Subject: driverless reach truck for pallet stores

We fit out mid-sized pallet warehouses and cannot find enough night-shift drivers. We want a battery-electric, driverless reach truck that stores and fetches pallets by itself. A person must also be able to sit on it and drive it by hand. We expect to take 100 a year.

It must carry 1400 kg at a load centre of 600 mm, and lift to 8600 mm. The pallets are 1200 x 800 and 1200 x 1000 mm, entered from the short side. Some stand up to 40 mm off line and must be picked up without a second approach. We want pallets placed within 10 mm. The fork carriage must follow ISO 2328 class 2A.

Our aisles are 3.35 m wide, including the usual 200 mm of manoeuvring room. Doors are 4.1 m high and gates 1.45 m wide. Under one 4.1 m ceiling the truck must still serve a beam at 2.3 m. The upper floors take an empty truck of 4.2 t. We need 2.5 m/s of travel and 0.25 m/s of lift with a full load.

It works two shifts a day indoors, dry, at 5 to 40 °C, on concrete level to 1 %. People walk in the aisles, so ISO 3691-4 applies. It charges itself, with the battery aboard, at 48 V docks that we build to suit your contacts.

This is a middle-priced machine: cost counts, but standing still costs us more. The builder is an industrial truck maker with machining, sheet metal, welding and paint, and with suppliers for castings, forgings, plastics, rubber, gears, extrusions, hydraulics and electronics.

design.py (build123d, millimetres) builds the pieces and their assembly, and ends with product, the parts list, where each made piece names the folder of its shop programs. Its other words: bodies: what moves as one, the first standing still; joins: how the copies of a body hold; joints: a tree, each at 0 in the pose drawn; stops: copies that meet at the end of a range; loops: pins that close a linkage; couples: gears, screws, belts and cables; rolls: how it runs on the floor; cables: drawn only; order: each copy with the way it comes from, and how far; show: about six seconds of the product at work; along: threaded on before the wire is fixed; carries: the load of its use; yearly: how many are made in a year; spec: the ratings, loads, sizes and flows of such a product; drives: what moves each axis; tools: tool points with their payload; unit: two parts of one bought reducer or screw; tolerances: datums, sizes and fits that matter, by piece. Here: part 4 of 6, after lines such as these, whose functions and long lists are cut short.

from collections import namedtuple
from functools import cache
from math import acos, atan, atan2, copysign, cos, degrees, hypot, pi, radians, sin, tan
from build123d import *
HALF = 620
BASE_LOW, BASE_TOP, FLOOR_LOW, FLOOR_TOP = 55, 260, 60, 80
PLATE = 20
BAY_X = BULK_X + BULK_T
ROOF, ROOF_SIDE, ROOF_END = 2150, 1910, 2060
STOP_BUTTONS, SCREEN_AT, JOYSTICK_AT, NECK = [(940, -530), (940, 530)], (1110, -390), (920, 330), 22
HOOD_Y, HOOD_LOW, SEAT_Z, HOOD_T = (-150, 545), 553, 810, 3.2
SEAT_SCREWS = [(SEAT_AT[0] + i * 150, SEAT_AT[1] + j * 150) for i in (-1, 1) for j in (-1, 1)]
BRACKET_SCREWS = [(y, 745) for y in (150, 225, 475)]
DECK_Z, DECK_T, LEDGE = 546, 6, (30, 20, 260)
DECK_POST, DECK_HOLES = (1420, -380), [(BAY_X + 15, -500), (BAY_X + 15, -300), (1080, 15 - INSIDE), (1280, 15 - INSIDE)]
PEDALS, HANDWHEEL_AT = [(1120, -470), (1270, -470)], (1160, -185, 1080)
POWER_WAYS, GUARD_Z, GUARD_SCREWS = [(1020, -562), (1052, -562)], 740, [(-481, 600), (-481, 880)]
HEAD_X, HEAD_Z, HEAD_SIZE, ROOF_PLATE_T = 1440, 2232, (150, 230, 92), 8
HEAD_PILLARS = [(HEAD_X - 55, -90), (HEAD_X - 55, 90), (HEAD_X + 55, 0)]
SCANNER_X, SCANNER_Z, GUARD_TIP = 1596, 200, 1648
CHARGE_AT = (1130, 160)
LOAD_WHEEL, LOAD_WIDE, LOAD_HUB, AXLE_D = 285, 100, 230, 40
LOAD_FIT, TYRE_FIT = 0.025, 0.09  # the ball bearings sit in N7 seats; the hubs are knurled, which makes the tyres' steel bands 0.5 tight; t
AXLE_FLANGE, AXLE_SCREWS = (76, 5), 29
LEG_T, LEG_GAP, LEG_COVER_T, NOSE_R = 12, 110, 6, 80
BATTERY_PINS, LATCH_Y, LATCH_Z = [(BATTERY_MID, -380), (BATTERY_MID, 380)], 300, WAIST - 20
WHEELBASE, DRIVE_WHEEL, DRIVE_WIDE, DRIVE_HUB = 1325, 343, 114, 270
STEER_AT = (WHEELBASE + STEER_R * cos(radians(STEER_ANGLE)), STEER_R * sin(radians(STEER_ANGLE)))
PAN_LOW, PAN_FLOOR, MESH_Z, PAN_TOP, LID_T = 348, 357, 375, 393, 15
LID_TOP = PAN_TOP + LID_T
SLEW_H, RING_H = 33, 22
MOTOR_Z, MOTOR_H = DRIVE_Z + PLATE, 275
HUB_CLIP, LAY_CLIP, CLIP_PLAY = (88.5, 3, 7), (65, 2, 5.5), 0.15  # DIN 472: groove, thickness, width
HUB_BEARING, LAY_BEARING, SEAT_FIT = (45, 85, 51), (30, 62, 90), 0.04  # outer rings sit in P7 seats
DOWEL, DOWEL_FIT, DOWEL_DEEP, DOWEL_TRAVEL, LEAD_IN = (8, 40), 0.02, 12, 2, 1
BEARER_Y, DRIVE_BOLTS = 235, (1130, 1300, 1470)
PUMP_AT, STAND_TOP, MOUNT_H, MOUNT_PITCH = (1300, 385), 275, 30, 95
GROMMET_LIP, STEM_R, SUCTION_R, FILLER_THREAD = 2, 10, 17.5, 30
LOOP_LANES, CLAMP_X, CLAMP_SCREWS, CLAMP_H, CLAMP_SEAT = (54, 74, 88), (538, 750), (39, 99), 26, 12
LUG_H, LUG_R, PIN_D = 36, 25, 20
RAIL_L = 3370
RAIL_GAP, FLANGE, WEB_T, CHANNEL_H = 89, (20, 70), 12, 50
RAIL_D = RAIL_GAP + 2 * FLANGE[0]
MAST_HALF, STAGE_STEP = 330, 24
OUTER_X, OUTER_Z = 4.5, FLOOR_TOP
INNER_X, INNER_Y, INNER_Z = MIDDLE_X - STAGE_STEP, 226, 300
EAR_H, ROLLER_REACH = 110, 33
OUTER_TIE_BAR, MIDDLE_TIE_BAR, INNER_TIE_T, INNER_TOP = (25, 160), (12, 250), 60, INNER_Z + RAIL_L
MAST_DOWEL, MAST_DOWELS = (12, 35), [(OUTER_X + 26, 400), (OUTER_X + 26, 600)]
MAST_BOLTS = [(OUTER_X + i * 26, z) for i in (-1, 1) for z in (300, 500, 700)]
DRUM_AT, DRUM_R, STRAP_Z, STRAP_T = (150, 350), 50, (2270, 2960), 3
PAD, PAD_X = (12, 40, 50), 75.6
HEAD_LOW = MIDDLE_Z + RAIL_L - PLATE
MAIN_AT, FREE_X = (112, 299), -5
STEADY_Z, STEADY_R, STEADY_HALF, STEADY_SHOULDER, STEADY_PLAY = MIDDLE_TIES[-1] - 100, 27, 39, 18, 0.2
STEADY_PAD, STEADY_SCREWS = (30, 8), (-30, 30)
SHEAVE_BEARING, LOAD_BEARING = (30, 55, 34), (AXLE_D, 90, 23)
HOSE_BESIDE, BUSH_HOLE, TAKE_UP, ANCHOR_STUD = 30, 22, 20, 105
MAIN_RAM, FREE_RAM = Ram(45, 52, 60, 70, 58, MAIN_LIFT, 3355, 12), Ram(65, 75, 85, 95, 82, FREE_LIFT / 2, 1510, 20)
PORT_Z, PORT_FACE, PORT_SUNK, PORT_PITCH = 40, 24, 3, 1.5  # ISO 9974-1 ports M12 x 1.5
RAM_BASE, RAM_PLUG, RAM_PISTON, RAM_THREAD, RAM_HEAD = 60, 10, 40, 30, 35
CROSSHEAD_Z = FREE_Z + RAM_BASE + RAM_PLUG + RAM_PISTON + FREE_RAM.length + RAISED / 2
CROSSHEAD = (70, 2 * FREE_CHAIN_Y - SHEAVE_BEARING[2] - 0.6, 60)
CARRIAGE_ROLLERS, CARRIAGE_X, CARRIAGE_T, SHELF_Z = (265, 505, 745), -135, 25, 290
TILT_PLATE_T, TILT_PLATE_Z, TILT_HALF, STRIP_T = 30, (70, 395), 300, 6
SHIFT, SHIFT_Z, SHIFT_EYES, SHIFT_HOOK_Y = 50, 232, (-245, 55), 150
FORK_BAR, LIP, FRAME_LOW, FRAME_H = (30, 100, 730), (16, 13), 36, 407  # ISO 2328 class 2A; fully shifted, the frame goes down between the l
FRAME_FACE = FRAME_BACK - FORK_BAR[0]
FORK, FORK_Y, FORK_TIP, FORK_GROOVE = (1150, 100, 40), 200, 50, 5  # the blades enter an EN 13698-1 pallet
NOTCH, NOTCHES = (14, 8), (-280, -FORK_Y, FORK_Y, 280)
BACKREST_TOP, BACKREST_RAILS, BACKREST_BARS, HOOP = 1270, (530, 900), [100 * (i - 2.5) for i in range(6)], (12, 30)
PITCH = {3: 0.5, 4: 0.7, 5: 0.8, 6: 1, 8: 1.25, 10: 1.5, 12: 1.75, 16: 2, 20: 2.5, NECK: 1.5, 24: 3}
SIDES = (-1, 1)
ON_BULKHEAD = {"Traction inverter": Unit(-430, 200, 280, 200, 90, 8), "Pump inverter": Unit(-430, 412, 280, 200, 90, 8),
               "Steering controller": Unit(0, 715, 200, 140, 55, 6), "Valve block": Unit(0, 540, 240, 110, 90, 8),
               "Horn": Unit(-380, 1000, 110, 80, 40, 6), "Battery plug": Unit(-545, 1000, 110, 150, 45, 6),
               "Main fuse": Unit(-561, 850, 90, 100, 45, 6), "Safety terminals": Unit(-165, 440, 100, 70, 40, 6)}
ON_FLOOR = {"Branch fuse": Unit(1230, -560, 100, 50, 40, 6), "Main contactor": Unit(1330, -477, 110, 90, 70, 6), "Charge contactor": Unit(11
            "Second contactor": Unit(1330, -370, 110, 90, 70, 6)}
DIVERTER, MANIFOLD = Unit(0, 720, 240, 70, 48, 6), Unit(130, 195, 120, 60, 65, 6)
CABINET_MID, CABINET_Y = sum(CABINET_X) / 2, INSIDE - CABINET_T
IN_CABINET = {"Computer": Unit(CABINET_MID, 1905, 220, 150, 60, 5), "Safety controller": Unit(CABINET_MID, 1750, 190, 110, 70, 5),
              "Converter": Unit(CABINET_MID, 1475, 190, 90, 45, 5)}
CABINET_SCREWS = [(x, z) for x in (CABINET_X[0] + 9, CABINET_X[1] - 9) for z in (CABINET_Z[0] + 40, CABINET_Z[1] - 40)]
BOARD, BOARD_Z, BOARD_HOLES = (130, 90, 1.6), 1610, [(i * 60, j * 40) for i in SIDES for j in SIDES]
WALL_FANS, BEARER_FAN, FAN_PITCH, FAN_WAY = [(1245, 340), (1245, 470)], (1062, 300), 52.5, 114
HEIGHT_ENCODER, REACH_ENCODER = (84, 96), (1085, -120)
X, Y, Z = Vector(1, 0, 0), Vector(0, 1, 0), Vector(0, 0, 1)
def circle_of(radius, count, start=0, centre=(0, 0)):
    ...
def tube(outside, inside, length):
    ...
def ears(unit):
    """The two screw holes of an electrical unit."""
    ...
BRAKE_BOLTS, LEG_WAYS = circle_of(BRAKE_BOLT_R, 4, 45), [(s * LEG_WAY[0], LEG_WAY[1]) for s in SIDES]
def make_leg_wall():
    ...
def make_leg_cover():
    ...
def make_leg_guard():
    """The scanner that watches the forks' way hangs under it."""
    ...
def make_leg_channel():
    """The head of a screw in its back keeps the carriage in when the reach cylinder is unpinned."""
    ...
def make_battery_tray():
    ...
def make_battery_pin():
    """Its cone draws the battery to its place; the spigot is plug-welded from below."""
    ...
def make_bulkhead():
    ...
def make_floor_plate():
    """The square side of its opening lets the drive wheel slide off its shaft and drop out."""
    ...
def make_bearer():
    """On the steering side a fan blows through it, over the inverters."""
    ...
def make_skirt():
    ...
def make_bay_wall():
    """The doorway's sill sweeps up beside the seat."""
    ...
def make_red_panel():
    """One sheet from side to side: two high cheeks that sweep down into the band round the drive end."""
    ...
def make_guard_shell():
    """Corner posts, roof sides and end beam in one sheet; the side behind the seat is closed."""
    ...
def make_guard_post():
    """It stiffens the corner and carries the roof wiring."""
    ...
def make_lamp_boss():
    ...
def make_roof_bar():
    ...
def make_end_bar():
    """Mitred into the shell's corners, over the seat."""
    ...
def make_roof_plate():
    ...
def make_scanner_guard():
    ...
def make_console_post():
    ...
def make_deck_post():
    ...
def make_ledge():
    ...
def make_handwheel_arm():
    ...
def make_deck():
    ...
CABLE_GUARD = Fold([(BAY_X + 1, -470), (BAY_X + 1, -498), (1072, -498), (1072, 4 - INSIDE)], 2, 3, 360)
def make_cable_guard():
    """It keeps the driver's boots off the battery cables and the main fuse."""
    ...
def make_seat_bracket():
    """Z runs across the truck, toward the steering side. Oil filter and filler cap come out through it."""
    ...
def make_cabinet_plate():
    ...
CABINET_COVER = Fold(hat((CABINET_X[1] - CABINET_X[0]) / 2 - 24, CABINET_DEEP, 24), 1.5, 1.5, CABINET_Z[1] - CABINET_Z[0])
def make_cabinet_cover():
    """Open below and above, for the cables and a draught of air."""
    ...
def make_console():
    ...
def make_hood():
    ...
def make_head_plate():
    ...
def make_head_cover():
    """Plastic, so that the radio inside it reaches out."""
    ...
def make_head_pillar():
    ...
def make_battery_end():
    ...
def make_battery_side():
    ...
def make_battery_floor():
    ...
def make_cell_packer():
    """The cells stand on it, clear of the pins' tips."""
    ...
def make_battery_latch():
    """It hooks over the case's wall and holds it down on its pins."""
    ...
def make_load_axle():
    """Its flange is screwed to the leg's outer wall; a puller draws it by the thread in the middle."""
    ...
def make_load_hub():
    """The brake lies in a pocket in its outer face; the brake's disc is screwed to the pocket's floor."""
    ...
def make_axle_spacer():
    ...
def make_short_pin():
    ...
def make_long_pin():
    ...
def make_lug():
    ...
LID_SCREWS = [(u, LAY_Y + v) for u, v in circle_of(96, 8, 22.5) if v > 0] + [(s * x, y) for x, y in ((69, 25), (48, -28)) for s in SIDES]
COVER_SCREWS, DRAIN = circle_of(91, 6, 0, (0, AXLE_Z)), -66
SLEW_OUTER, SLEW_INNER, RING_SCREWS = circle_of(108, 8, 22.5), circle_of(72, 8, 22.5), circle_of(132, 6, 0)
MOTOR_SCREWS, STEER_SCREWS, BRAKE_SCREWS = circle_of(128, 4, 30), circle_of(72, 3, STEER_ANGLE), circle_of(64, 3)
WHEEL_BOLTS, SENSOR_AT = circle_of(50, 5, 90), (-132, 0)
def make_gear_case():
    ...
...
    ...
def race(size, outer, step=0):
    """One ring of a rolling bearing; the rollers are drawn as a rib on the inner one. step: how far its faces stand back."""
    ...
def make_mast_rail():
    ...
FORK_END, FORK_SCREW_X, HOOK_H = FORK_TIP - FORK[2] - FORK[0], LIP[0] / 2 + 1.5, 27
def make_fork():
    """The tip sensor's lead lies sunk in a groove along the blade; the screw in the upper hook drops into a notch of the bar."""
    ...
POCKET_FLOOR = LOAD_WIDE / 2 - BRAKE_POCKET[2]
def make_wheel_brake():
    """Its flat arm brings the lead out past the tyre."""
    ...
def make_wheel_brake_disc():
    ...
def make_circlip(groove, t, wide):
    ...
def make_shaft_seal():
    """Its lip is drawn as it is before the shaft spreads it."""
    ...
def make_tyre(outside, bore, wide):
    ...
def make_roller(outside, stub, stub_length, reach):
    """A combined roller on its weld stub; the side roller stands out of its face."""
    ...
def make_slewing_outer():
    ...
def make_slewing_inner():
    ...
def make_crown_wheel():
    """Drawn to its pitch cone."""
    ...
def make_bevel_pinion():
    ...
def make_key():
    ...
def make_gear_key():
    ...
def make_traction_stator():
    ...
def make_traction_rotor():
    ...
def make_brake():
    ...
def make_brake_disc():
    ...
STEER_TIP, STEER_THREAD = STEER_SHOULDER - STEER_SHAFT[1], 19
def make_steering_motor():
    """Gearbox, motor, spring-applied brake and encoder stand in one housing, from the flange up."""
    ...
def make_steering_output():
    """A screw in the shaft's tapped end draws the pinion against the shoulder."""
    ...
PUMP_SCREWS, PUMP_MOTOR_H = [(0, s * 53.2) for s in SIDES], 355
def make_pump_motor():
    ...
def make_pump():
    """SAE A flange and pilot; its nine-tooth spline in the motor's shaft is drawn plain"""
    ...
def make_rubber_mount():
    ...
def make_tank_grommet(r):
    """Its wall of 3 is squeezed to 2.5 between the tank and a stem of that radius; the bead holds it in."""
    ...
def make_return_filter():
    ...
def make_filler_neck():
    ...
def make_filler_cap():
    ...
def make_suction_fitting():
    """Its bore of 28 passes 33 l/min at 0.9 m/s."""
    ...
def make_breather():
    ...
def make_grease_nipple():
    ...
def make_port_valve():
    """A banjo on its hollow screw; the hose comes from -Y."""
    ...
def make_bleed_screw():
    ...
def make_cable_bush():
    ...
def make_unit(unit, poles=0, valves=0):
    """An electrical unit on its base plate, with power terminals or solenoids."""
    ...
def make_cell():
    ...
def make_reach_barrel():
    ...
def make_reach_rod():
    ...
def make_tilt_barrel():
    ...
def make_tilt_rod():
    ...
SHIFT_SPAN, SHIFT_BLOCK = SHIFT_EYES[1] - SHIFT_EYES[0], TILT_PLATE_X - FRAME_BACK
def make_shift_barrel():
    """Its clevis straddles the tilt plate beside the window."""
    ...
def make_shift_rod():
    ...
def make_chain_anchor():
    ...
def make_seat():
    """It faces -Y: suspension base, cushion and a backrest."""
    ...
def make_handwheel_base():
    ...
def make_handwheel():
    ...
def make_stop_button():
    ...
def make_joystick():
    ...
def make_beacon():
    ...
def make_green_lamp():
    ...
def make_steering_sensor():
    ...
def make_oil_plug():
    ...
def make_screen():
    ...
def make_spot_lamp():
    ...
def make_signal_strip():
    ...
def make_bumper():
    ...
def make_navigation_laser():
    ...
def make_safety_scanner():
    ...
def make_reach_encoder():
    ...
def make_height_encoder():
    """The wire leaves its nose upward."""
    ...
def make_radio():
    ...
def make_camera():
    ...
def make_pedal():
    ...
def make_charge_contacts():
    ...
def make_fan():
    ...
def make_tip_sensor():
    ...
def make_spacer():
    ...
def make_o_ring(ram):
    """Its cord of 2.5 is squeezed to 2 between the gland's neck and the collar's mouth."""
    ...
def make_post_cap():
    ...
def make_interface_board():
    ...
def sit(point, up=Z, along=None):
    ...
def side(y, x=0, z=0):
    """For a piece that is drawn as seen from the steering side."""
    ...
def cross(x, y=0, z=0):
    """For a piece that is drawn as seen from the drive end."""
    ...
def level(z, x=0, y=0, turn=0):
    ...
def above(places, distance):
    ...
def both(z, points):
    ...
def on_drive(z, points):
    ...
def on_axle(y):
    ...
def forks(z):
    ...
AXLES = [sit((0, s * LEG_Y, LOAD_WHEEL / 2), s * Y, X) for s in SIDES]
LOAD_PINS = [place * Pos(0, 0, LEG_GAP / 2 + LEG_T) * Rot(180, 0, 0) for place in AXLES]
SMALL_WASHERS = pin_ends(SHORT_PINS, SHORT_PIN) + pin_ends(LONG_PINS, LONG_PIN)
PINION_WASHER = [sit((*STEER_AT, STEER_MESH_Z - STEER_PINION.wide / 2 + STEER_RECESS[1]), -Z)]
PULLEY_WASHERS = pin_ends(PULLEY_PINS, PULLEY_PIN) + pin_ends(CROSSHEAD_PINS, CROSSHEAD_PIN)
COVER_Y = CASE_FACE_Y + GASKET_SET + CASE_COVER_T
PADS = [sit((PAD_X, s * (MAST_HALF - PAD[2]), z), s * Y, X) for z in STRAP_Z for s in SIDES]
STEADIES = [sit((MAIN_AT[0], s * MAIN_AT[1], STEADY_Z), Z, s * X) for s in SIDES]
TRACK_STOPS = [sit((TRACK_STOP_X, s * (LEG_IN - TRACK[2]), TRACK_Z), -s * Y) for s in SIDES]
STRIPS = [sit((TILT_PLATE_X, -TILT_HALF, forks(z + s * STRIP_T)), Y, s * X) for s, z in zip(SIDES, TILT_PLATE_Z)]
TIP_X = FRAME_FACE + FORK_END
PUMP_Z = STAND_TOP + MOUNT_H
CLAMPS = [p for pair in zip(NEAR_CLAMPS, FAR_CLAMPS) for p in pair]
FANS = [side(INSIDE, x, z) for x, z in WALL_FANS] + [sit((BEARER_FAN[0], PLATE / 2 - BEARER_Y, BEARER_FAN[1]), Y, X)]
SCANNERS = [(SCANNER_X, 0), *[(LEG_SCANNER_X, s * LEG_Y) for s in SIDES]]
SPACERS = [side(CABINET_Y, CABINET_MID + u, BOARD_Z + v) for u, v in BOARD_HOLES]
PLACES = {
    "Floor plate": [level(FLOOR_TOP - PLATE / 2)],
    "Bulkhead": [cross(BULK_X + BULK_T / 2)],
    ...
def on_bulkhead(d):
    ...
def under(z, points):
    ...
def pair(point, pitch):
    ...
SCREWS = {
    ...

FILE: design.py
    "Stop screw": ("ISO4762", 12, 20, above(TRACK_STOPS, 2.5)),
    "Axle screw": ("ISO10642", 6, 16, [p * Pos(x, y, -AXLE_FLANGE[1]) * Rot(180, 0, 0) for p in LOAD_PINS for x, y in circle_of(AXLE_SCREWS, 3)]),
    "Wheel brake screw": ("ISO7380", 8, 25, [p * Pos(x, y, LEG_GAP / 2 + LEG_T) for p in AXLES for x, y in BRAKE_BOLTS]),
    "Disc screw": ("ISO10642", 8, 60, [p * Pos(x, y, -LOAD_WIDE / 2) * Rot(180, 0, 0) for p in AXLES for x, y in BRAKE_BOLTS]),
    "Small pin screw": ("ISO4017", 8, 16, above(SMALL_WASHERS, 2)),
    "Pulley pin screw": ("ISO4017", 12, 25, above(PULLEY_WASHERS, 4)),
    "Crown screw": ("ISO4017", 16, 30, above(PLACES["Crown washer"], 3)),
    "Gear screw": ("ISO4762", 12, 25, above(PLACES["Gear washer"], 3)),
    "Wheel bolt": ("ISO4762", 12, 25, [on_axle(-DRIVE_WIDE / 2) * Pos(x, y) * Rot(180, 0, 0) for x, y in WHEEL_BOLTS]),
    "Cover screw": ("ISO4762", 8, 25, [sit((WHEELBASE + x, COVER_Y, z), Y) for x, z in COVER_SCREWS]),
    "Lid screw": ("ISO10642", 10, 30, on_drive(LID_TOP, LID_SCREWS)),
    "Ring gear screw": ("ISO4762", 8, 35, on_drive(LID_TOP + RING_H, RING_SCREWS)),
    "Outer ring screw": ("ISO4762", 10, 30, on_drive(LID_TOP + 17, SLEW_OUTER)),
    "Inner ring screw": ("ISO4762", 10, 40, on_drive(MOTOR_Z, SLEW_INNER)),
    "Motor screw": ("ISO4762", 12, 35, on_drive(MOTOR_Z + 16, MOTOR_SCREWS)),
    "Brake screw": ("ISO4762", 6, 55, on_drive(MOTOR_Z + MOTOR_H + 43, BRAKE_SCREWS)),
    "Steering screw": ("ISO4762", 8, 25, [level(MOTOR_Z + 10, STEER_AT[0] + x, STEER_AT[1] + y) for x, y in STEER_SCREWS]),
    "Pinion screw with thread lock": ("ISO4017", 8, 16, above(PINION_WASHER, 2)),
    "Drive bolt": ("ISO4762", 12, 45, both(MOTOR_Z, [(x, s * BEARER_Y) for x in DRIVE_BOLTS for s in SIDES])),
    "Pump screw": ("ISO4762", 10, 30, under(PUMP_Z - 14, pair(PUMP_AT, PUMP_SCREWS[1][1]))),
    "Mount screw": ("ISO4762", 8, 25, above(PLACES["Rubber mount"], MOUNT_H + 15)),
    "Tank screw": ("ISO4762", 8, 12, [sit((BAY_X + 2, y, z), X) for y, z in STRAP_SCREWS]),
    "Inverter screw": ("ISO4762", 8, 20, on_bulkhead(8)),
    "Unit screw": ("ISO4762", 6, 20, on_bulkhead(6) + both(FLOOR_TOP + 8, [p for unit in ON_FLOOR.values() for p in ears(unit)])
                   + [sit((CARRIAGE_X - 8, y, forks(z)), -X) for y, z in ears(DIVERTER)] + both(FLOOR_TOP + 8, ears(MANIFOLD))),
    "Clamp screw": ("ISO4762", 6, 40, [p * Pos(0, y, CLAMP_H + CLAMP_PLATE_T) for p in CLAMPS for y in CLAMP_SCREWS]),
    "Guard screw": ("ISO7380", 6, 12, [cross(BAY_X + CABLE_GUARD.t, y, z) for y, z in GUARD_SCREWS]),
    "Computer screw": ("ISO4762", 5, 14, [side(CABINET_Y - 8, x, z) for unit in IN_CABINET.values() for x, z in ears(unit)]),
    "Board screw": ("ISO4762", 3, 6, above(SPACERS, 10 + BOARD[2])),
    "Cabinet screw": ("ISO7380", 5, 8, [side(CABINET_Y - CABINET_COVER.t, x, z) for x, z in CABINET_SCREWS]),
    "Fan screw": ("ISO4762", 5, 45, [p * Pos(s * FAN_PITCH, s * FAN_PITCH, 38) for p in FANS for s in SIDES]),
    "Encoder screw": ("ISO4762", 6, 16, both(FLOOR_TOP + 5, pair(REACH_ENCODER, 40) + pair(HEIGHT_ENCODER, 50))),
    "Deck screw": ("ISO7380", 6, 16, both(DECK_Z + DECK_T, [*DECK_HOLES, DECK_POST])),
    "Pedal screw": ("ISO4762", 6, 12, both(DECK_Z + DECK_T + 5, [p for at in PEDALS for p in pair(at, 60)])),
    "Bracket screw": ("ISO4762", 10, 20, [sit((BAY_X + 8, y, z), X) for y, z in BRACKET_SCREWS]),
    "Seat screw": ("ISO4762", 8, 20, both(SEAT_Z + HOOD_T + 8, SEAT_SCREWS)),
    "Handwheel screw": ("ISO4762", 6, 20, under(HANDWHEEL_AT[2] - 5, [(HANDWHEEL_AT[0] + s * 28, HANDWHEEL_AT[1]) for s in SIDES])),
    "Console screw": ("ISO7380", 6, 16, above(PLACES["Console washer"], 1.6)),
    "Latch screw": ("ISO4762", 10, 30, [sit((BAY_X + PLATE, s * LATCH_Y, LATCH_Z), X) for s in SIDES]),
    "Pillar screw": ("ISO4762", 6, 20, under(ROOF, HEAD_PILLARS) + both(HEAD_Z + 10, HEAD_PILLARS)),
    "Laser screw": ("ISO4762", 5, 16, under(ROOF, pair((HEAD_X, 0), 25))),
    "Radio screw": ("ISO4762", 5, 14, both(HEAD_Z + 15, pair((HEAD_X + 20, 0), 60))),
    "Head screw": ("ISO7380", 4, 12, [sit((HEAD_X, s * HEAD_SIZE[1] / 2, HEAD_Z + 5), s * Y) for s in SIDES]),
    "Scanner screw": ("ISO4762", 6, 30, both(SCANNER_Z + PLATE, [p for at in SCANNERS for p in pair(at, 30)])),
    "Contact screw": ("ISO7380", 8, 20, [sit((CHARGE_AT[0] + s * 85, HALF + 10, CHARGE_AT[1]), Y) for s in SIDES]),
    "Mast bolt": ("ISO4017", 16, 40, [sit((x, s * (MAST_HALF + PLATE), z), s * Y) for s in SIDES for x, z in MAST_BOLTS]),
    "Drum screw": ("ISO4762", 12, 50, above(PLACES["Hose drum"], 34)),
    "Strap screw": ("ISO7380", 8, 16, [sit((OUTER_X + k * 26, s * (MAST_HALF + STRAP_T), z), s * Y) for z in STRAP_Z for s in SIDES for k in SIDES]),
    "Pad screw": ("ISO7380", 6, 16, above(PADS, PAD[2] + STRAP_T)),
    **{name: ("ISO4762", ram.screw, length, [p * Pos(0, 0, ram.screw + 3) * Rot(180, 0, 0) for p in PLACES[piston]])
       for name, ram, length, piston in (("Piston screw", MAIN_RAM, 45, "Main piston"), ("Free piston screw", FREE_RAM, 50, "Free piston"))},
    "Main base screw": ("ISO10642", 12, 35, under(FLOOR_LOW, pair((MAIN_AT[0], 0), MAIN_AT[1]))),
    "Free base screw": ("ISO4762", 12, 55, under(INNER_Z, [(FREE_X, 0)])),
    "Plunger screw": ("ISO4762", 12, 40, both(HEAD_LOW + PLATE, pair((MAIN_AT[0], 0), MAIN_AT[1]))),
    "Steady screw": ("ISO4762", 6, 55, [p * sit((x, STEADY_SHOULDER, 0), Y) for p in STEADIES for x in STEADY_SCREWS]),
    "Top stop screw": ("ISO4762", 10, 40, both(INNER_TOP + PLATE, TOP_STOP_HOLES)),
    "Crosshead screw": ("ISO4762", 8, 80, [level(CROSSHEAD_Z + CROSSHEAD[2], FREE_X + x) for x, _ in CROSSHEAD_SCREWS]),
    "Strip screw": ("ISO10642", 5, 16, [p * Pos(0, 0, TILT_HALF + y) * Rot(90, 0, 0) for p in STRIPS for y in STRIP_SCREWS]),
    "Rod bolt": ("ISO4017", 24, 60, [sit((FRAME_FACE, SHIFT_EYES[1], forks(SHIFT_Z)), -X)]),
    "Fork screw": ("ISO4026", 10, 40, both(forks(FRAME_LOW + FRAME_H - NOTCH[1] + 40), pair((FRAME_FACE + FORK_SCREW_X, 0), FORK_Y))),
    "Tip screw": ("ISO4762", 6, 25, [sit((TIP_X - 12, s * FORK_Y + k * 35, forks(-9)), -X) for s in SIDES for k in SIDES]),
    "Backrest screw": ("ISO10642", 10, 30, [sit((FRAME_FACE + HOOP[1] / 2, s * (HOOP_HALF + HOOP[0] / 2), forks(z)), s * Y) for s in SIDES for z in HOOP_SCREWS]),
    "Camera screw": ("ISO4762", 5, 14, under(forks(FRAME_LOW - 5), pair((FRAME_FACE + 11, 0), CAMERA_SCREWS[1]))),
}
PLACES.update({name: screw[3] for name, screw in SCREWS.items()})


def placed(name, shape=None):
    shape = shape or make_screw(*SCREWS[name][:3])
    return [place * shape for place in PLACES[name]]


if __name__ == "__main__":
    assembly = Compound(children=[
        *placed("Floor plate", make_floor_plate()),  # Floor plate
        *placed("Bulkhead", make_bulkhead()),  # Bulkhead
        *placed("Bearer", make_bearer()),  # Bearer
        *placed("Skirt", make_skirt()),  # Skirt
        *placed("Bay wall", make_bay_wall()),  # Bay wall
        *placed("Guard shell", make_guard_shell()),  # Guard shell
        *placed("Red panel", make_red_panel()),  # Red panel
        *placed("Guard post", make_guard_post()),  # Guard post
        *placed("Post cap", make_post_cap()),  # Post cap
        *placed("Grommet", tube(8.4, 4, 14.5)),  # Grommet
        *placed("Lamp boss", make_lamp_boss()),  # Lamp boss
        *placed("Cable bush", make_cable_bush()),  # Cable bush
        *placed("Roof bar", make_roof_bar()),  # Roof bar
        *placed("End bar", make_end_bar()),  # End bar
        *placed("Roof plate", make_roof_plate()),  # Roof plate
        *placed("Scanner guard", make_scanner_guard()),  # Scanner guard
        *placed("Leg wall", make_leg_wall()),  # Leg wall
        *placed("Leg cover", make_leg_cover()),  # Leg cover
        *placed("Leg guard", make_leg_guard()),  # Leg guard
        *placed("Leg channel", make_leg_channel()),  # Leg channel
        *placed("Battery tray", make_battery_tray()),  # Battery tray
        *placed("Battery pin", make_battery_pin()),  # Battery pin
        *placed("Console post", make_console_post()),  # Console post
        *placed("Deck post", make_deck_post()),  # Deck post
        *placed("Ledge", make_ledge()),  # Ledge
        *placed("Handwheel arm", make_handwheel_arm()),  # Handwheel arm
        *placed("Cabinet plate", make_cabinet_plate()),  # Cabinet plate
        *placed("Cabinet cover", make_cabinet_cover()),  # Cabinet cover
        *placed("Pump stand", make_pump_stand()),  # Pump stand
        *placed("Deck", make_deck()),  # Deck
        *placed("Cable guard", make_cable_guard()),  # Cable guard
        *placed("Seat bracket", make_seat_bracket()),  # Seat bracket
        *placed("Console", make_console()),  # Console
        *placed("Hood", make_hood()),  # Hood
        *placed("Head pillar", make_head_pillar()),  # Head pillar
        *placed("Head plate", make_head_plate()),  # Head plate
        *placed("Head cover", make_head_cover()),  # Head cover
        *placed("Battery end", make_battery_end()),  # Battery end
        *placed("Battery side", make_battery_side()),  # Battery side
        *placed("Battery floor", make_battery_floor()),  # Battery floor
        *placed("Battery latch", make_battery_latch()),  # Battery latch
        *placed("Cell packer", make_cell_packer()),  # Cell packer
        *placed("Cell", make_cell()),  # Cell
        *placed("Load hub", make_load_hub()),  # Load hub
        *placed("Load tyre", make_tyre(LOAD_WHEEL, LOAD_HUB - TYRE_FIT, LOAD_WIDE)),  # Load tyre
        *placed("Load axle", make_load_axle()),  # Load axle
        *placed("Load bearing inner", race(LOAD_BEARING, False)),  # Load bearing inner
        *placed("Load bearing outer", race(LOAD_BEARING, True)),  # Load bearing outer
        *placed("Axle spacer", make_axle_spacer()),  # Axle spacer
        *placed("Wheel brake", make_wheel_brake()),  # Wheel brake
        *placed("Wheel brake disc", make_wheel_brake_disc()),  # Wheel brake disc
        *placed("Gear case", make_gear_case()),  # Gear case
        *placed("Cover gasket", make_cover_gasket()),  # Cover gasket
        *placed("Case cover", make_case_cover()),  # Case cover
        *placed("Oil plug", make_oil_plug()),  # Oil plug
        *placed("Breather", make_breather()),  # Breather
        *placed("Dowel", make_dowel(*DOWEL)),  # Dowel
        *placed("Case lid", make_case_lid()),  # Case lid
        *placed("Ring gear", make_ring_gear()),  # Ring gear
        *placed("Slewing outer", make_slewing_outer()),  # Slewing outer
        *placed("Slewing inner", make_slewing_inner()),  # Slewing inner
        *placed("Drive plate", make_drive_plate()),  # Drive plate
        *placed("Wheel shaft", make_wheel_shaft()),  # Wheel shaft
        *placed("Drive hub", make_drive_hub()),  # Drive hub
        *placed("Drive tyre", make_tyre(DRIVE_WHEEL, DRIVE_HUB - TYRE_FIT, DRIVE_WIDE)),  # Drive tyre
        *placed("Crown wheel", make_crown_wheel()),  # Crown wheel
        *placed("Shaft key", make_key()),  # Shaft key
        *placed("Crown washer", tube(50, 17, 3)),  # Crown washer
        *placed("Hub circlip", make_circlip(*HUB_CLIP)),  # Hub circlip
        *placed("Lay circlip", make_circlip(*LAY_CLIP)),  # Lay circlip
        *placed("Shaft seal", make_shaft_seal()),  # Shaft seal
        *placed("Hub bearing inner", race(HUB_BEARING, False)),  # Hub bearing inner
        *placed("Hub bearing outer", race(HUB_BEARING, True)),  # Hub bearing outer
        *placed("Bevel pinion", make_bevel_pinion()),  # Bevel pinion
        *placed("Lay bearing inner", race(LAY_BEARING, False)),  # Lay bearing inner
        *placed("Lay bearing outer", race(LAY_BEARING, True)),  # Lay bearing outer
        *placed("Lay gear", make_lay_gear()),  # Lay gear
        *placed("Gear key", make_gear_key()),  # Gear key
        *placed("Gear washer", tube(37, 13, 3)),  # Gear washer
        *placed("Console washer", tube(18, 6.4, 1.6)),  # Console washer
        *placed("Stop washer", tube(24, 13, 2.5)),  # Stop washer
        *placed("Motor pinion", make_motor_pinion()),  # Motor pinion
        *placed("Traction stator", make_traction_stator()),  # Traction stator
        *placed("Traction rotor", make_traction_rotor()),  # Traction rotor
        *placed("Brake", make_brake()),  # Brake
        *placed("Brake disc", make_brake_disc()),  # Brake disc
        *placed("Steering motor", make_steering_motor()),  # Steering motor
        *placed("Steering output", make_steering_output()),  # Steering output
        *placed("Steering pinion", make_steering_pinion()),  # Steering pinion
        *placed("Steering sensor", make_steering_sensor()),  # Steering sensor
        *placed("Rubber mount", make_rubber_mount()),  # Rubber mount
        *placed("Pump motor", make_pump_motor()),  # Pump motor
        *placed("Pump", make_pump()),  # Pump
        *placed("Tank", make_tank()),  # Tank
        *placed("Tank strap", make_tank_strap()),  # Tank strap
        *placed("Tank grommet", make_tank_grommet(STEM_R)),  # Tank grommet
        *placed("Suction grommet", make_tank_grommet(SUCTION_R)),  # Suction grommet
        *placed("Return filter", make_return_filter()),  # Return filter
        *placed("Filler neck", make_filler_neck()),  # Filler neck
        *placed("Filler cap", make_filler_cap()),  # Filler cap
        *placed("Suction fitting", make_suction_fitting()),  # Suction fitting
        *placed("Carriage floor", make_carriage_floor()),  # Carriage floor
        *placed("Carriage beam", make_carriage_beam()),  # Carriage beam
        *placed("Carriage web", make_carriage_web()),  # Carriage web
        *placed("Hose guide", make_hose_guide()),  # Hose guide
        *placed("Near clamp", make_near_clamp()),  # Near clamp
        *placed("Far clamp", make_far_clamp()),  # Far clamp
        *placed("Clamp plate", make_clamp_plate()),  # Clamp plate
        *placed("Lift manifold", make_unit(MANIFOLD)),  # Lift manifold
        *placed("Carriage gusset", make_carriage_gusset()),  # Carriage gusset
        *placed("Mast cheek", make_mast_cheek()),  # Mast cheek
        *placed("Hose drum", make_hose_drum()),  # Hose drum
        *placed("Reach roller", make_roller(123.5, 60, PLATE, 40)),  # Reach roller
        *placed("Reach barrel", make_reach_barrel()),  # Reach barrel
        *placed("Reach rod", make_reach_rod()),  # Reach rod
        *placed("Lug", make_lug()),  # Lug
        *placed("Short pin", make_short_pin()),  # Short pin
        *placed("Long pin", make_long_pin()),  # Long pin
        *placed("Small washer", tube(24, 8.4, 2)),  # Small washer
        *placed("Pulley washer", tube(44, 13.5, 4)),  # Pulley washer
        *placed("Outer rail", make_outer_rail()),  # Outer rail
        *placed("Mast dowel", make_dowel(*MAST_DOWEL)),  # Mast dowel
        *placed("Mast rail", make_mast_rail()),  # Mast rail
        *placed("Roller ear", make_roller_ear()),  # Roller ear
        *placed("Mast roller", make_roller(88.4, 45, WEB_T, ROLLER_REACH)),  # Mast roller
        *placed("Outer tie", make_outer_tie()),  # Outer tie
        *placed("Anchor lug", make_anchor_lug()),  # Anchor lug
        *placed("Middle tie", make_middle_tie()),  # Middle tie
        *placed("Middle head", make_middle_head()),  # Middle head
        *placed("Head bar", make_head_bar()),  # Head bar
        *placed("Pulley hanger", make_pulley_hanger()),  # Pulley hanger
        *placed("Inner foot", make_inner_foot()),  # Inner foot
        *placed("Cylinder tie", make_cylinder_tie()),  # Cylinder tie
        *placed("Inner tie", make_inner_tie()),  # Inner tie
        *placed("Top stop", make_top_stop()),  # Top stop
        *placed("Cylinder strap", make_cylinder_strap()),  # Cylinder strap
        *placed("Strap pad", make_strap_pad()),  # Strap pad
        *placed("Steady pad", make_steady_pad()),  # Steady pad
        *placed("Plunger steady", make_plunger_steady()),  # Plunger steady
        *placed("Main base", make_main_base()),  # Main base
        *placed("Main barrel", make_main_barrel()),  # Main barrel
        *placed("Main collar", make_main_collar()),  # Main collar
        *placed("Main ring", make_o_ring(MAIN_RAM)),  # Main ring
        *placed("Main gland", make_main_gland()),  # Main gland
        *placed("Main seal", tube(MAIN_RAM.rod + 8.08, MAIN_RAM.rod - 1, 8)),  # Main seal
        *placed("Main wiper", tube(MAIN_RAM.rod + 12.08, MAIN_RAM.rod - 1, 7)),  # Main wiper
        *placed("Main piston", make_main_piston()),  # Main piston
        *placed("Main plunger", make_main_plunger()),  # Main plunger
        *placed("Free base", make_free_base()),  # Free base
        *placed("Free barrel", make_free_barrel()),  # Free barrel
        *placed("Free collar", make_free_collar()),  # Free collar
        *placed("Free ring", make_o_ring(FREE_RAM)),  # Free ring
        *placed("Free gland", make_free_gland()),  # Free gland
        *placed("Free seal", tube(FREE_RAM.rod + 8.08, FREE_RAM.rod - 1, 8)),  # Free seal
        *placed("Free wiper", tube(FREE_RAM.rod + 12.08, FREE_RAM.rod - 1, 7)),  # Free wiper
        *placed("Free piston", make_free_piston()),  # Free piston
        *placed("Free plunger", make_free_plunger()),  # Free plunger
        *placed("Port valve", make_port_valve()),  # Port valve
        *placed("Bleed screw", make_bleed_screw()),  # Bleed screw
        *placed("Crosshead", make_crosshead()),  # Crosshead
        *placed("Chain keeper", make_chain_keeper()),  # Chain keeper
        *placed("Chain pulley", make_chain_pulley()),  # Chain pulley
        *placed("Hose sheave", make_hose_sheave()),  # Hose sheave
        *placed("Pulley pin", make_pulley_pin()),  # Pulley pin
        *placed("Crosshead pin", make_crosshead_pin()),  # Crosshead pin
        *placed("Sheave bearing inner", race(SHEAVE_BEARING, False)),  # Sheave bearing inner
        *placed("Sheave bearing outer", race(SHEAVE_BEARING, True, RING_STEP)),  # Sheave bearing outer
        *placed("Pulley spacer", make_pulley_spacer()),  # Pulley spacer
        *placed("Chain anchor", make_chain_anchor()),  # Chain anchor
        *placed("Anchor nut", make_nut(16, 14.8)),  # Anchor nut
        *placed("Lock nut", make_nut(16, 8)),  # Lock nut
        *placed("Carriage bracket", make_carriage_bracket()),  # Carriage bracket
        *placed("Carriage bar", make_carriage_bar()),  # Carriage bar
        *placed("Carriage keel", make_carriage_keel()),  # Carriage keel
        *placed("Anchor shelf", make_anchor_shelf()),  # Anchor shelf
        *placed("Tilt bush", tube(PIN_D + 3.08, PIN_D, PLATE)),  # Tilt bush
        *placed("Tilt barrel", make_tilt_barrel()),  # Tilt barrel
        *placed("Tilt rod", make_tilt_rod()),  # Tilt rod
        *placed("Tilt plate", make_tilt_plate()),  # Tilt plate
        *placed("Slide strip", make_slide_strip()),  # Slide strip
        *placed("Shift barrel", make_shift_barrel()),  # Shift barrel
        *placed("Shift rod", make_shift_rod()),  # Shift rod
        *placed("Fork bar", make_fork_bar()),  # Fork bar
        *placed("Frame upright", make_frame_upright()),  # Frame upright
        *placed("Shift post", make_shift_post()),  # Shift post
        *placed("Shift hook", make_shift_hook()),  # Shift hook
        *placed("Grease nipple", make_grease_nipple()),  # Grease nipple
        *placed("Fork", make_fork()),  # Fork
        *placed("Tip sensor", make_tip_sensor()),  # Tip sensor
        *placed("Backrest hoop", make_backrest_hoop()),  # Backrest hoop
        *placed("Backrest rail", make_backrest_rail()),  # Backrest rail
        *placed("Backrest slat", make_backrest_slat()),  # Backrest slat
        *placed("Camera", make_camera()),  # Camera
        *placed("Traction inverter", make_unit(ON_BULKHEAD["Traction inverter"], poles=5)),  # Traction inverter
        *placed("Pump inverter", make_unit(ON_BULKHEAD["Pump inverter"], poles=5)),  # Pump inverter
        *placed("Steering controller", make_unit(ON_BULKHEAD["Steering controller"], poles=5)),  # Steering controller
        *placed("Valve block", make_unit(ON_BULKHEAD["Valve block"], valves=4)),  # Valve block
        *placed("Horn", make_unit(ON_BULKHEAD["Horn"])),  # Horn
        *placed("Battery plug", make_unit(ON_BULKHEAD["Battery plug"], poles=2)),  # Battery plug
        *placed("Main fuse", make_unit(ON_BULKHEAD["Main fuse"], poles=2)),  # Main fuse
        *placed("Safety terminals", make_unit(ON_BULKHEAD["Safety terminals"])),  # Safety terminals
        *placed("Branch fuse", make_unit(ON_FLOOR["Branch fuse"], poles=2)),  # Branch fuse
        *placed("Main contactor", make_unit(ON_FLOOR["Main contactor"], poles=2)),  # Main contactor
        *placed("Second contactor", make_unit(ON_FLOOR["Second contactor"], poles=2)),  # Second contactor
        *placed("Charge contactor", make_unit(ON_FLOOR["Charge contactor"], poles=2)),  # Charge contactor
        *placed("Diverter valve", make_unit(DIVERTER, valves=2)),  # Diverter valve
        *placed("Computer", make_unit(IN_CABINET["Computer"])),  # Computer
        *placed("Safety controller", make_unit(IN_CABINET["Safety controller"])),  # Safety controller
        *placed("Converter", make_unit(IN_CABINET["Converter"])),  # Converter
        *placed("Board spacer", make_spacer()),  # Board spacer

        *placed("Interface board", make_interface_board()),  # Interface board
        *placed("Fan", make_fan()),  # Fan
        *placed("Reach encoder", make_reach_encoder()),  # Reach encoder
        *placed("Height encoder", make_height_encoder()),  # Height encoder
        *placed("Seat", make_seat()),  # Seat
        *placed("Pedal", make_pedal()),  # Pedal
        *placed("Handwheel base", make_handwheel_base()),  # Handwheel base
        *placed("Handwheel", make_handwheel()),  # Handwheel
        *placed("Stop button", make_stop_button()),  # Stop button
        *placed("Screen", make_screen()),  # Screen
        *placed("Joystick", make_joystick()),  # Joystick
        *placed("Panel nut", make_nut(NECK, 7)),  # Panel nut
        *placed("Beacon", make_beacon()),  # Beacon
        *placed("Radio", make_radio()),  # Radio
        *placed("Navigation laser", make_navigation_laser()),  # Navigation laser
        *placed("Safety scanner", make_safety_scanner()),  # Safety scanner
        *placed("Green lamp", make_green_lamp()),  # Green lamp
        *placed("Spot lamp", make_spot_lamp()),  # Spot lamp
        *placed("Signal strip", make_signal_strip()),  # Signal strip
        *placed("Bumper", make_bumper()),  # Bumper
        *placed("Charge contacts", make_charge_contacts()),  # Charge contacts
        *placed("Panel screw"),  # Panel screw
        *placed("Stop screw"),  # Stop screw
        *placed("Axle screw"),  # Axle screw
        *placed("Wheel brake screw"),  # Wheel brake screw
        *placed("Disc screw"),  # Disc screw
        *placed("Small pin screw"),  # Small pin screw
        *placed("Pulley pin screw"),  # Pulley pin screw
        *placed("Crown screw"),  # Crown screw
        *placed("Gear screw"),  # Gear screw
        *placed("Wheel bolt"),  # Wheel bolt
        *placed("Cover screw"),  # Cover screw
        *placed("Lid screw"),  # Lid screw
        *placed("Ring gear screw"),  # Ring gear screw
        *placed("Outer ring screw"),  # Outer ring screw
        *placed("Inner ring screw"),  # Inner ring screw
        *placed("Motor screw"),  # Motor screw
        *placed("Brake screw"),  # Brake screw
        *placed("Steering screw"),  # Steering screw
        *placed("Pinion screw with thread lock"),  # Pinion screw with thread lock
        *placed("Drive bolt"),  # Drive bolt
        *placed("Pump screw"),  # Pump screw
        *placed("Mount screw"),  # Mount screw
        *placed("Tank screw"),  # Tank screw
        *placed("Inverter screw"),  # Inverter screw
        *placed("Unit screw"),  # Unit screw
        *placed("Clamp screw"),  # Clamp screw
        *placed("Guard screw"),  # Guard screw
        *placed("Computer screw"),  # Computer screw
        *placed("Board screw"),  # Board screw
        *placed("Cabinet screw"),  # Cabinet screw
        *placed("Fan screw"),  # Fan screw
        *placed("Encoder screw"),  # Encoder screw
        *placed("Deck screw"),  # Deck screw
        *placed("Pedal screw"),  # Pedal screw
        *placed("Bracket screw"),  # Bracket screw
        *placed("Seat screw"),  # Seat screw
        *placed("Handwheel screw"),  # Handwheel screw
        *placed("Console screw"),  # Console screw
        *placed("Latch screw"),  # Latch screw
        *placed("Pillar screw"),  # Pillar screw
        *placed("Laser screw"),  # Laser screw
        *placed("Radio screw"),  # Radio screw
        *placed("Head screw"),  # Head screw
        *placed("Scanner screw"),  # Scanner screw
        *placed("Contact screw"),  # Contact screw
        *placed("Mast bolt"),  # Mast bolt
        *placed("Drum screw"),  # Drum screw
        *placed("Strap screw"),  # Strap screw
        *placed("Pad screw"),  # Pad screw
        *placed("Piston screw"),  # Piston screw
        *placed("Free piston screw"),  # Free piston screw
        *placed("Main base screw"),  # Main base screw
        *placed("Free base screw"),  # Free base screw
        *placed("Plunger screw"),  # Plunger screw
        *placed("Steady screw"),  # Steady screw
        *placed("Top stop screw"),  # Top stop screw
        *placed("Crosshead screw"),  # Crosshead screw
        *placed("Strip screw"),  # Strip screw
        *placed("Rod bolt"),  # Rod bolt
        *placed("Fork screw"),  # Fork screw
        *placed("Tip screw"),  # Tip screw
        *placed("Backrest screw"),  # Backrest screw
        *placed("Camera screw"),  # Camera screw
    ])


# ---------------------------------------------------------------- pieces
BLACK, GREY, RED, ZINC = "#1b1c1e paint", "#3f4547 paint", "#b81222 paint", "zinc steel"
S235, S355, CRMO = "mild steel S235", "structural steel S355", "alloy steel 42CrMo4"
MADE = [
    (S355, BLACK, "Floor plate, Bulkhead, Bearer, Leg wall, Leg channel, Battery tray, Battery pin, Scanner guard, Leg guard, Deck post, Ledge, Lug, Drive plate, Case lid, Case cover, Deck, Battery latch, Seat bracket, "
                  "Carriage floor, Carriage beam, Carriage web, Carriage gusset, Mast cheek, Outer rail, Outer tie, Strap pad, Backrest hoop, Top stop, Chain keeper, Roller ear, Anchor lug, Middle head, Head bar, Pulley hanger, "
                  "Inner foot, Cylinder tie, Inner tie, Crosshead, Main base, Main barrel, Main collar, Free base, Free barrel, Free collar, Carriage bracket, Carriage bar, "
                  "Carriage keel, Anchor shelf, Tilt plate, Fork bar, Frame upright, Shift post, Shift hook, Backrest rail, Backrest slat, Load hub, Drive hub, Head plate"),
    (S235, BLACK, "Skirt, Leg cover, Pump stand, Tank strap, Middle tie, Cylinder strap, Hose guide, Clamp plate, Cable guard"),
    (S235, GREY, "Bay wall, Guard shell, Guard post, Lamp boss, Roof bar, End bar, Roof plate, Console post, Handwheel arm, Cabinet plate"),
    (S235, "#262b2d paint", "Cabinet cover, Battery end, Battery side, Battery floor"),
    (S235, RED, "Red panel"),
    ("ABS", "#363b3d plastic", "Console, Hood"), ("ASA", "black plastic", "Head cover"), ("HDPE", "white plastic", "Tank"), ("aluminium 6061-T6", BLACK, "Hose drum"), ("PA6", "white plastic", "Slide strip, Hose sheave"),
    ("PP", "black plastic", "Cell packer"), ("PA12", "black plastic", "Near clamp, Far clamp"),
    (CRMO, "blackened steel", "Load axle, Short pin, Long pin, Pulley pin, Crosshead pin, Wheel shaft, Ring gear, Steering pinion"),
    ("case-hardening steel 16MnCr5", "steel", "Motor pinion, Lay gear"),
    ("steel C45", ZINC, "Axle spacer, Pulley spacer, Chain pulley, Head pillar"),
    ("hardened shaft steel", "steel", "Main plunger, Free plunger"),  # the bar is bought ground and hard-chromed
    ("ductile iron", "steel", "Main gland, Free gland, Main piston, Free piston"),
    ("ductile iron", BLACK, "Gear case"), ("rubber NBR", "black rubber", "Cover gasket"), ("FR4", "green", "Interface board"),
    (S355, BLACK, "Plunger steady, Steady pad"),
]


def thread(d, start, way, length, male=False, pitch=None):
    return {"male": male, "d": d, "pitch": pitch or PITCH[d], "from": list(start), "to": list(Vector(start) + way * length)}


def neck(d, length, pitch=None):
    return [thread(d, (0, 0, 0), -Z, length, True, pitch)]


def bought(what, finish, material, grams=None, threads=None):
    return {"bought": what, "finish": finish, "material": material, **({"grams": grams} if grams else {}), **({"threads": threads} if threads else {})}


def bearing(name, what, grams):
    return {f"{name} bearing {ring}": bought(what, "steel", "steel", grams / 2) for ring in ("inner", "outer")}


def electric(what, grams, finish="black plastic", threads=None):
    return bought(what, finish, "plastic", grams, threads)


TRACTION_MOTOR = "AC traction motor 48 V 7 kW 3000 rpm with safety speed encoder, thermistor and shaft seal"
BRAKE, WHEEL_BRAKE = "spring-applied disc brake 24 V 60 N m", "spring-applied multi-disc wheel brake 24 V 300 N m"
STEERING_MOTOR = "steering gear motor 48 V 0.6 kW with planetary gearbox 40:1, spring-applied brake 24 V 3 N m and absolute safety encoder"
BEVEL_SET = "spiral bevel gearbox set 7:37, crown wheel and pinion shaft, lapped"
SLEWING_RING = "crossed roller slewing bearing 114 x 240 x 33, sealed"
REACH_CYLINDER, TILT_CYLINDER, SHIFT_CYLINDER = (f"double-acting hydraulic cylinder {size} 200 bar" for size in ("50/30 x 420", "50/20 x 27", "50/25 x 100"))
SHIFT_CYLINDER += " with position sensor"
HANDWHEEL = "steer-by-wire handwheel with encoder and friction damper"
PIECES = {
    **{name: {"folder": name.lower().replace(" ", "_"), "material": material, "finish": finish} for material, finish, names in MADE for name in names.split(", ")},
    **{name: {"bought": f"{standard} M{d}x{length}"} for name, (standard, d, length, _) in SCREWS.items()},
    "Anchor nut": {"bought": "ISO4032 M16"}, "Lock nut": {"bought": "ISO4035 M16"}, "Stop washer": {"bought": "ISO7089 M12"},
    "Panel nut": bought("lock nut M22 x 1.5", "brass", "brass", None, [thread(NECK, (0, 0, 0), Z, 7)]),
    **{name: {**bought(f"DIN 472 circlip {size}", "blackened steel", "spring steel"), "flexible": True} for name, size in (("Hub circlip", "85 x 3"), ("Lay circlip", "62 x 2"))},
    **{name: bought(f"DIN 9021 washer {size}", ZINC, "steel") for name, size in (("Console washer", "6.4 x 18 x 1.6"), ("Small washer", "8.4 x 24 x 2"), ("Gear washer", "13 x 37 x 3"), ("Crown washer", "17 x 50 x 3"))},
    "Pulley washer": bought("DIN 440 washer 13.5 x 44 x 4", ZINC, "steel"),
    **{name: bought(f"ISO 8734 dowel pin {d} m6 x {length}", "steel", "steel") for name, (d, length) in (("Dowel", DOWEL), ("Mast dowel", MAST_DOWEL))},
    "Mast rail": bought(f"hot-rolled mast I profile {RAIL_D} x {FLANGE[1]} for rollers 88.4, S450, fine-straightened and cut to {RAIL_L}", BLACK, "steel"),
    "Fork": bought("forged fork arm ISO 2328 class 2A 100 x 40 x 1150, 1000 kg at 600, with sensor tip and lead grooves", BLACK, "steel", None,
                   [thread(10, (FORK_SCREW_X, FRAME_LOW + FRAME_H, 0), Y, HOOK_H), *[thread(6, (FORK_END, -9, s * 35), X, 16) for s in SIDES]]),
    "Grease nipple": bought("DIN 71412 grease nipple A M6", ZINC, "steel", None, neck(6, 5.5)),
    "Wheel brake": bought(WHEEL_BRAKE, ZINC, "steel", 4400, [thread(8, (x, y, LEG_GAP / 2), -Z, 16) for x, y in BRAKE_BOLTS]),
    "Wheel brake disc": bought(WHEEL_BRAKE, "steel", "steel", 2000, [thread(8, (x, y, POCKET_FLOOR), Z, 9) for x, y in BRAKE_BOLTS]),
    **bearing("Load", "ball bearing 6308-2RS C3 40 x 90 x 23", 630), **bearing("Hub", "double-row taper roller bearing 45 x 85 x 51", 1200),
    **bearing("Lay", "matched pair of taper roller bearings 33206, back to back on spacers, 30 x 62 x 90", 1050), **bearing("Sheave", "sheave roller bearing SL04 5006 30 x 55 x 34, sealed", 350),
    "Slewing outer": bought(SLEWING_RING, "steel", "steel", 3800), "Slewing inner": bought(SLEWING_RING, "steel", "steel", 3200, [thread(10, (x, y, SLEW_H), -Z, 28) for x, y in SLEW_INNER]),
    "Load tyre": bought("press-on polyurethane tyre 285 x 100 on a steel band", "#3a3028 plastic", "polyurethane", 5500),
    "Drive tyre": bought("press-on polyurethane tyre 343 x 114 on a steel band", "#b8743c plastic", "polyurethane", 8500),
    "Crown wheel": bought(BEVEL_SET, "steel", "steel", 2700), "Bevel pinion": bought(BEVEL_SET, "steel", "steel", 950, [thread(12, (0, 0, MESH_Z + 0.5), -Z, 28)]),
    "Shaft key": bought("DIN 6885 parallel key A 12 x 8 x 50", "steel", "steel"),
    "Gear key": bought("DIN 6885 parallel key B 8 x 7 x 22", "steel", "steel"),
    "Shaft seal": bought("radial shaft seal 55 x 85 x 8 NBR", "black rubber", "rubber NBR"),
    "Oil plug": bought("screw plug M12 with seal ring", ZINC, "steel", None, neck(12, 12)),
    "Breather": bought("gearbox breather M12 x 1.5 with seal ring", "brass", "brass", None, neck(12, 12, PORT_PITCH)),
    "Traction stator": bought(TRACTION_MOTOR, "aluminium", "steel", 34000, [thread(6, (x, y, MOTOR_H), -Z, 16) for x, y in BRAKE_SCREWS]),
    "Traction rotor": bought(TRACTION_MOTOR, "steel", "steel", 13000),
    "Brake": bought(BRAKE, ZINC, "steel", 4600), "Brake disc": bought(BRAKE, "steel", "steel", 450),
    "Steering motor": bought(STEERING_MOTOR, "aluminium", "steel", 10200), "Steering output": bought(STEERING_MOTOR, "steel", "steel", 1300, [thread(8, (0, 0, STEER_TIP), Z, STEER_THREAD)]),
    "Steering sensor": electric("inductive proximity switch M12 24 V", 40, ZINC, neck(12, 21)),
    "Pump motor": bought("AC pump motor 48 V 15 kW with speed encoder and thermistor", "aluminium", "steel", 62000, [thread(10, (x, y, 0), Z, 22) for x, y in PUMP_SCREWS]),
    "Pump": bought("gear pump 16 ml 200 bar, SAE A", "aluminium", "aluminium", 3800),
    "Rubber mount": bought("rubber mount 30 x 30 M8, stud and nut", "black rubber", "rubber NR", 45, neck(8, 8) + [thread(8, (0, 0, MOUNT_H), -Z, 12)]),
    "Return filter": bought("tank-top return filter 10 um with down pipe", "aluminium", "aluminium", 1000),
    "Filler neck": electric("push-in filler neck M30 x 2", 30, threads=[thread(FILLER_THREAD, (0, 0, 4), Z, 16, True, 2)]),
    "Filler cap": electric("screw cap M30 x 2 with breather and dipstick", 90, "red plastic", [thread(FILLER_THREAD, (0, 0, 7), Z, 13, pitch=2)]),
    "Suction fitting": bought("suction strainer 60 l/min with hose tail 32", ZINC, "steel", 280),
    **{name: bought(f"tank grommet {size} NBR", "black rubber", "rubber NBR") for name, size in (("Tank grommet", "20 x 25"), ("Suction grommet", "35 x 40"))},
    "Port valve": bought("hose-break valve in a banjo M12 x 1.5, with seal rings and 24 degree cone", ZINC, "steel", 90, neck(12, 14, PORT_PITCH)),
    "Lift manifold": bought("four-port hydraulic manifold G3/8 250 bar", ZINC, "steel", 1500),
    "Bleed screw": bought("bleed screw M5 with cone", ZINC, "steel", None, neck(5, 6)),
    "Reach roller": bought("combined roller bearing 123, 0.5 oversize, with weld stub and eccentric side roller", "steel", "steel", 3700),
    "Mast roller": bought("combined roller bearing 88.4 with weld stub and eccentric side roller", "steel", "steel", 1450),
    "Reach barrel": bought(REACH_CYLINDER, BLACK, "steel", 4900), "Reach rod": bought(REACH_CYLINDER, "chrome", "steel", 3400),
    "Tilt barrel": bought(TILT_CYLINDER, BLACK, "steel", 1500), "Tilt rod": bought(TILT_CYLINDER, "chrome", "steel", 550),
    "Shift barrel": bought(SHIFT_CYLINDER, BLACK, "steel", 2200),
    "Shift rod": bought(SHIFT_CYLINDER, "chrome", "steel", 1500, [thread(24, (SHIFT_SPAN, SHIFT_BLOCK, 0), -Y, 2 * SHIFT_BLOCK)]),
    **{f"{name} {kind}": bought(f"rod {what} {ram.rod} x {ram.rod + over} x {high}", "blue rubber", "TPU")
       for name, ram in (("Main", MAIN_RAM), ("Free", FREE_RAM)) for kind, what, over, high in (("seal", "lip seal", 8, 8), ("wiper", "wiper seal, metal cased,", 12, 7))},
    **{f"{name} ring": bought(f"O-ring {ram.thread - 4} x 2.5 NBR", "black rubber", "rubber NBR") for name, ram in (("Main", MAIN_RAM), ("Free", FREE_RAM))},
    "Post cap": bought("ribbed tube insert 76 with cable hole", "black plastic", "LDPE"), "Grommet": bought("cable bush 4 x 8", "black rubber", "rubber EPDM"),
    "Cable bush": bought("cable bush 18 x 22", "black rubber", "rubber NBR"),
    "Tilt bush": bought("wrapped plain bush 20 x 23 x 20, PTFE lined", "bronze", "bronze"),
    "Chain anchor": bought("leaf chain anchor bolt M16 with pin", ZINC, "steel", 400, neck(16, ANCHOR_STUD)),
    "Cell": bought("valve-regulated gel traction cell 3 PzV 420, 2 V 420 Ah", "#6d6a66 plastic", "PP", 26000),
    "Traction inverter": electric("AC motor inverter 48 V 450 A with CAN, safe torque off, fan and contactor outputs", 5500),
    "Pump inverter": electric("AC motor inverter 48 V 450 A with CAN, safe torque off, valve outputs and a 50 A fused tap", 5500),
    "Steering controller": electric("steering motor controller 48 V 45 A with CAN and safe torque off", 1300),
    "Valve block": bought("proportional valve block 24 V, sections for lift, lowering, reach and one hose pair, with lock valves, hand lowering screw, pressure sensor and 175 bar relief", ZINC, "steel", 11000),
    "Diverter valve": bought("6/2 solenoid diverter valve 24 V with twin tilt ports, lock valves and CAN junction box", ZINC, "steel", 2800),
    **{name: electric("main contactor 48 V 400 A with mirror contact, coil 24 V", 900) for name in ("Main contactor", "Second contactor")},
    "Main fuse": electric("covered fuse holder with 300 A fuse, 80 V", 250), "Branch fuse": electric("fuse holder with 20 A fuse and return terminal", 120),
    "Safety terminals": electric("plug-in terminal box 24 V, 40 ways", 250, "yellow plastic"),
    "Charge contactor": electric("charging contactor 48 V 100 A with 125 A fuse, coil 24 V", 550),
    "Horn": electric("voice and horn speaker 24 V 10 W", 350), "Battery plug": electric("battery connector DIN 320 A, plug and socket", 900),
    "Computer": electric("fanless vehicle computer 24 V 40 W with CAN and Ethernet", 2200, "aluminium"),
    "Safety controller": electric("two-channel safety controller 24 V with speed and angle monitor, brake outputs and remote stop receiver, PL d", 650, "yellow plastic"),
    "Converter": electric("isolated DC converter 48 V to 24 V 25 A", 1300, "aluminium"),
    "Board spacer": bought("hexagon spacer M3 x 10, stud and nut", "brass", "brass", None, neck(3, 6) + [thread(3, (0, 0, 10), -Z, 7)]),
    "Fan": electric("fan 120 x 38 24 V 6 W with finger guard", 280), "Reach encoder": electric("draw-wire encoder 1 m 24 V, CANopen Safety", 500), "Height encoder": electric("draw-wire encoder 10 m 24 V, CANopen Safety", 1900),
    "Seat": bought("suspension seat with seat switch", "#202225 plastic", "foam", 16000), "Pedal": electric("pedal switch with Hall sensor 24 V", 600),
    "Handwheel base": electric(HANDWHEEL, 700, threads=[thread(6, (s * 28, 0, 0), Z, 14) for s in SIDES]), "Handwheel": electric(HANDWHEEL, 450),
    "Stop button": electric("emergency stop button, two channels, sealed contacts", 70, "red plastic", neck(NECK, 22)), "Screen": electric("touch screen 7 inch 24 V with mode key and reset", 850, threads=neck(NECK, 22)),
    "Joystick": electric("sealed Hall joystick 24 V CAN", 300, threads=neck(NECK, 22)), "Beacon": electric("LED beacon 24 V 3 W", 120, "red plastic", neck(NECK, 18)),
    "Radio": electric("Wi-Fi and 5G radio 24 V 6 W", 280),
    "Navigation laser": electric("navigation laser scanner 360 degrees 24 V 8 W", 450, "#8d93a0 plastic", [thread(5, (0, s * 25, 0), Z, 12) for s in SIDES]),
    "Safety scanner": electric("safety laser scanner 24 V 5 W, PL d", 670, threads=[thread(6, (0, s * 30, 0), Z, 12) for s in SIDES]),
    "Green lamp": electric("LED status lamp 24 V 2 W", 90, "#2fe070 plastic", neck(16, 19)), "Spot lamp": electric("LED warning lamp 24 V 6 W", 350, threads=neck(12, 13)),
    "Signal strip": electric("self-adhesive LED turn signal 24 V 3 W", 150), "Bumper": bought("self-adhesive safety edge with contact strip", "black rubber", "rubber EPDM", 650),
    "Charge contacts": electric("charging contact plate 48 V 100 A", 900, "copper"), "Tip sensor": bought("fork-tip collision sensor 24 V in a steel nose", "blackened steel", "steel", 550),
    "Camera": electric("3D pallet camera 24 V 4 W with inclinometer", 150),
}
for name, ram in (("Main", MAIN_RAM), ("Free", FREE_RAM)):
    PIECES[f"{name} collar"]["threads"] = [thread(ram.thread, (0, 0, 0), Z, RAM_THREAD - 3, pitch=2)]
    PIECES[f"{name} gland"]["threads"] = [thread(ram.thread, (0, 0, 0), Z, RAM_THREAD - 4, True, 2)]


def c(*words):
    """Copies: "Lug" is all of them, "Lug-3" one, "Lug-3:6" the third to the sixth."""
    out = []
    for word in (w for text in words for w in text.split(", ")):
        name, _, span = word.partition("-")
        first, _, last = span.partition(":")
        out += [f"{name}-{k}" for k in (range(int(first), int(last or first) + 1) if span else range(1, len(PLACES[name]) + 1))]
    return out


# ---------------------------------------------------------------- bodies, joins, joints
BODIES = {
    "frame": c("Floor plate"),
    **{f"{name} wheel": c(f"Load hub-{k}, Load tyre-{k}, Load bearing outer-{2 * k - 1}:{2 * k}, Wheel brake disc-{k}, Disc screw-{4 * k - 3}:{4 * k}") for k, name in ((1, "near"), (2, "far"))},
    "steering": c("Gear case, Cover gasket, Case cover, Oil plug, Cover screw, Case lid, Lid screw, Ring gear, Ring gear screw, Slewing outer, Outer ring screw, Hub bearing outer, Lay bearing outer, Shaft seal",
                  "Hub circlip, Lay circlip, Breather, Dowel-1:2, Dowel-5:6"),
    "drive wheel": c("Wheel shaft, Drive hub, Drive tyre, Wheel bolt, Crown wheel, Shaft key, Hub bearing inner, Crown washer, Crown screw"),
    "layshaft": c("Bevel pinion, Gear key, Lay gear, Lay bearing inner, Gear washer, Gear screw"),
    "rotor": c("Traction rotor, Motor pinion, Brake disc"),
    "steering pinion": c("Steering output, Steering pinion, Small washer-10, Pinion screw with thread lock"),
    "handwheel": c("Handwheel"),
    "outer mast": c("Carriage floor, Carriage beam, Carriage web, Carriage gusset, Mast cheek, Hose drum, Drum screw, Reach roller, Lug-3:4, Short pin-2, Small washer-2, Small pin screw-2, Outer rail, Outer tie",
                    "Anchor lug, Roller ear-1:2, Mast roller-1:2, Mast bolt, Cylinder strap, Strap screw, Main base, Main barrel, Main collar, Main ring, Main gland, Main seal, Main wiper, Main base screw",
                    "Chain anchor-1:2, Anchor nut-1:2, Lock nut-1:2, Cable bush-8:11, Strap pad, Pad screw, Port valve-1:2, Bleed screw-1:2, Height encoder, Encoder screw-3:4",
                    "Mast dowel, Hose guide, Near clamp-1, Far clamp-1, Clamp plate-1:2, Clamp screw-1:4, Lift manifold, Unit screw-21:22"),
    "reach barrel": c("Reach barrel"), "reach rod": c("Reach rod"),
    "middle mast": c("Mast rail-1:2, Roller ear-3:6, Mast roller-3:6, Middle tie, Middle head, Head bar, Pulley hanger, Pulley pin, Pulley washer-1:2, Pulley pin screw-1:2",
                     "Pulley spacer-1:4, Sheave bearing inner-1:2, Main plunger, Main piston, Piston screw, Plunger screw, Steady pad, Plunger steady, Steady screw"),
    "inner mast": c("Mast rail-3:4, Roller ear-7:8, Mast roller-7:8, Inner foot, Cylinder tie, Inner tie, Top stop, Top stop screw, Free base, Free barrel, Free collar, Free ring, Free gland, Free seal, Free wiper",
                    "Free base screw, Chain anchor-3:6, Anchor nut-3:6, Lock nut-3:6, Cable bush-12:14, Port valve-3, Bleed screw-3"),
    "free plunger": c("Free plunger, Free piston, Free piston screw, Crosshead, Chain keeper, Crosshead screw, Crosshead pin, Pulley washer-3, Pulley pin screw-3, Pulley spacer-5:7, Sheave bearing inner-3:4"),
    **{f"pulley {k}": c(f"Chain pulley-{k}, Sheave bearing outer-{k}") for k in (1, 2, 3, 4)},
    **{f"sheave {k}": [copy] for k, copy in enumerate(c("Hose sheave"), 1)},
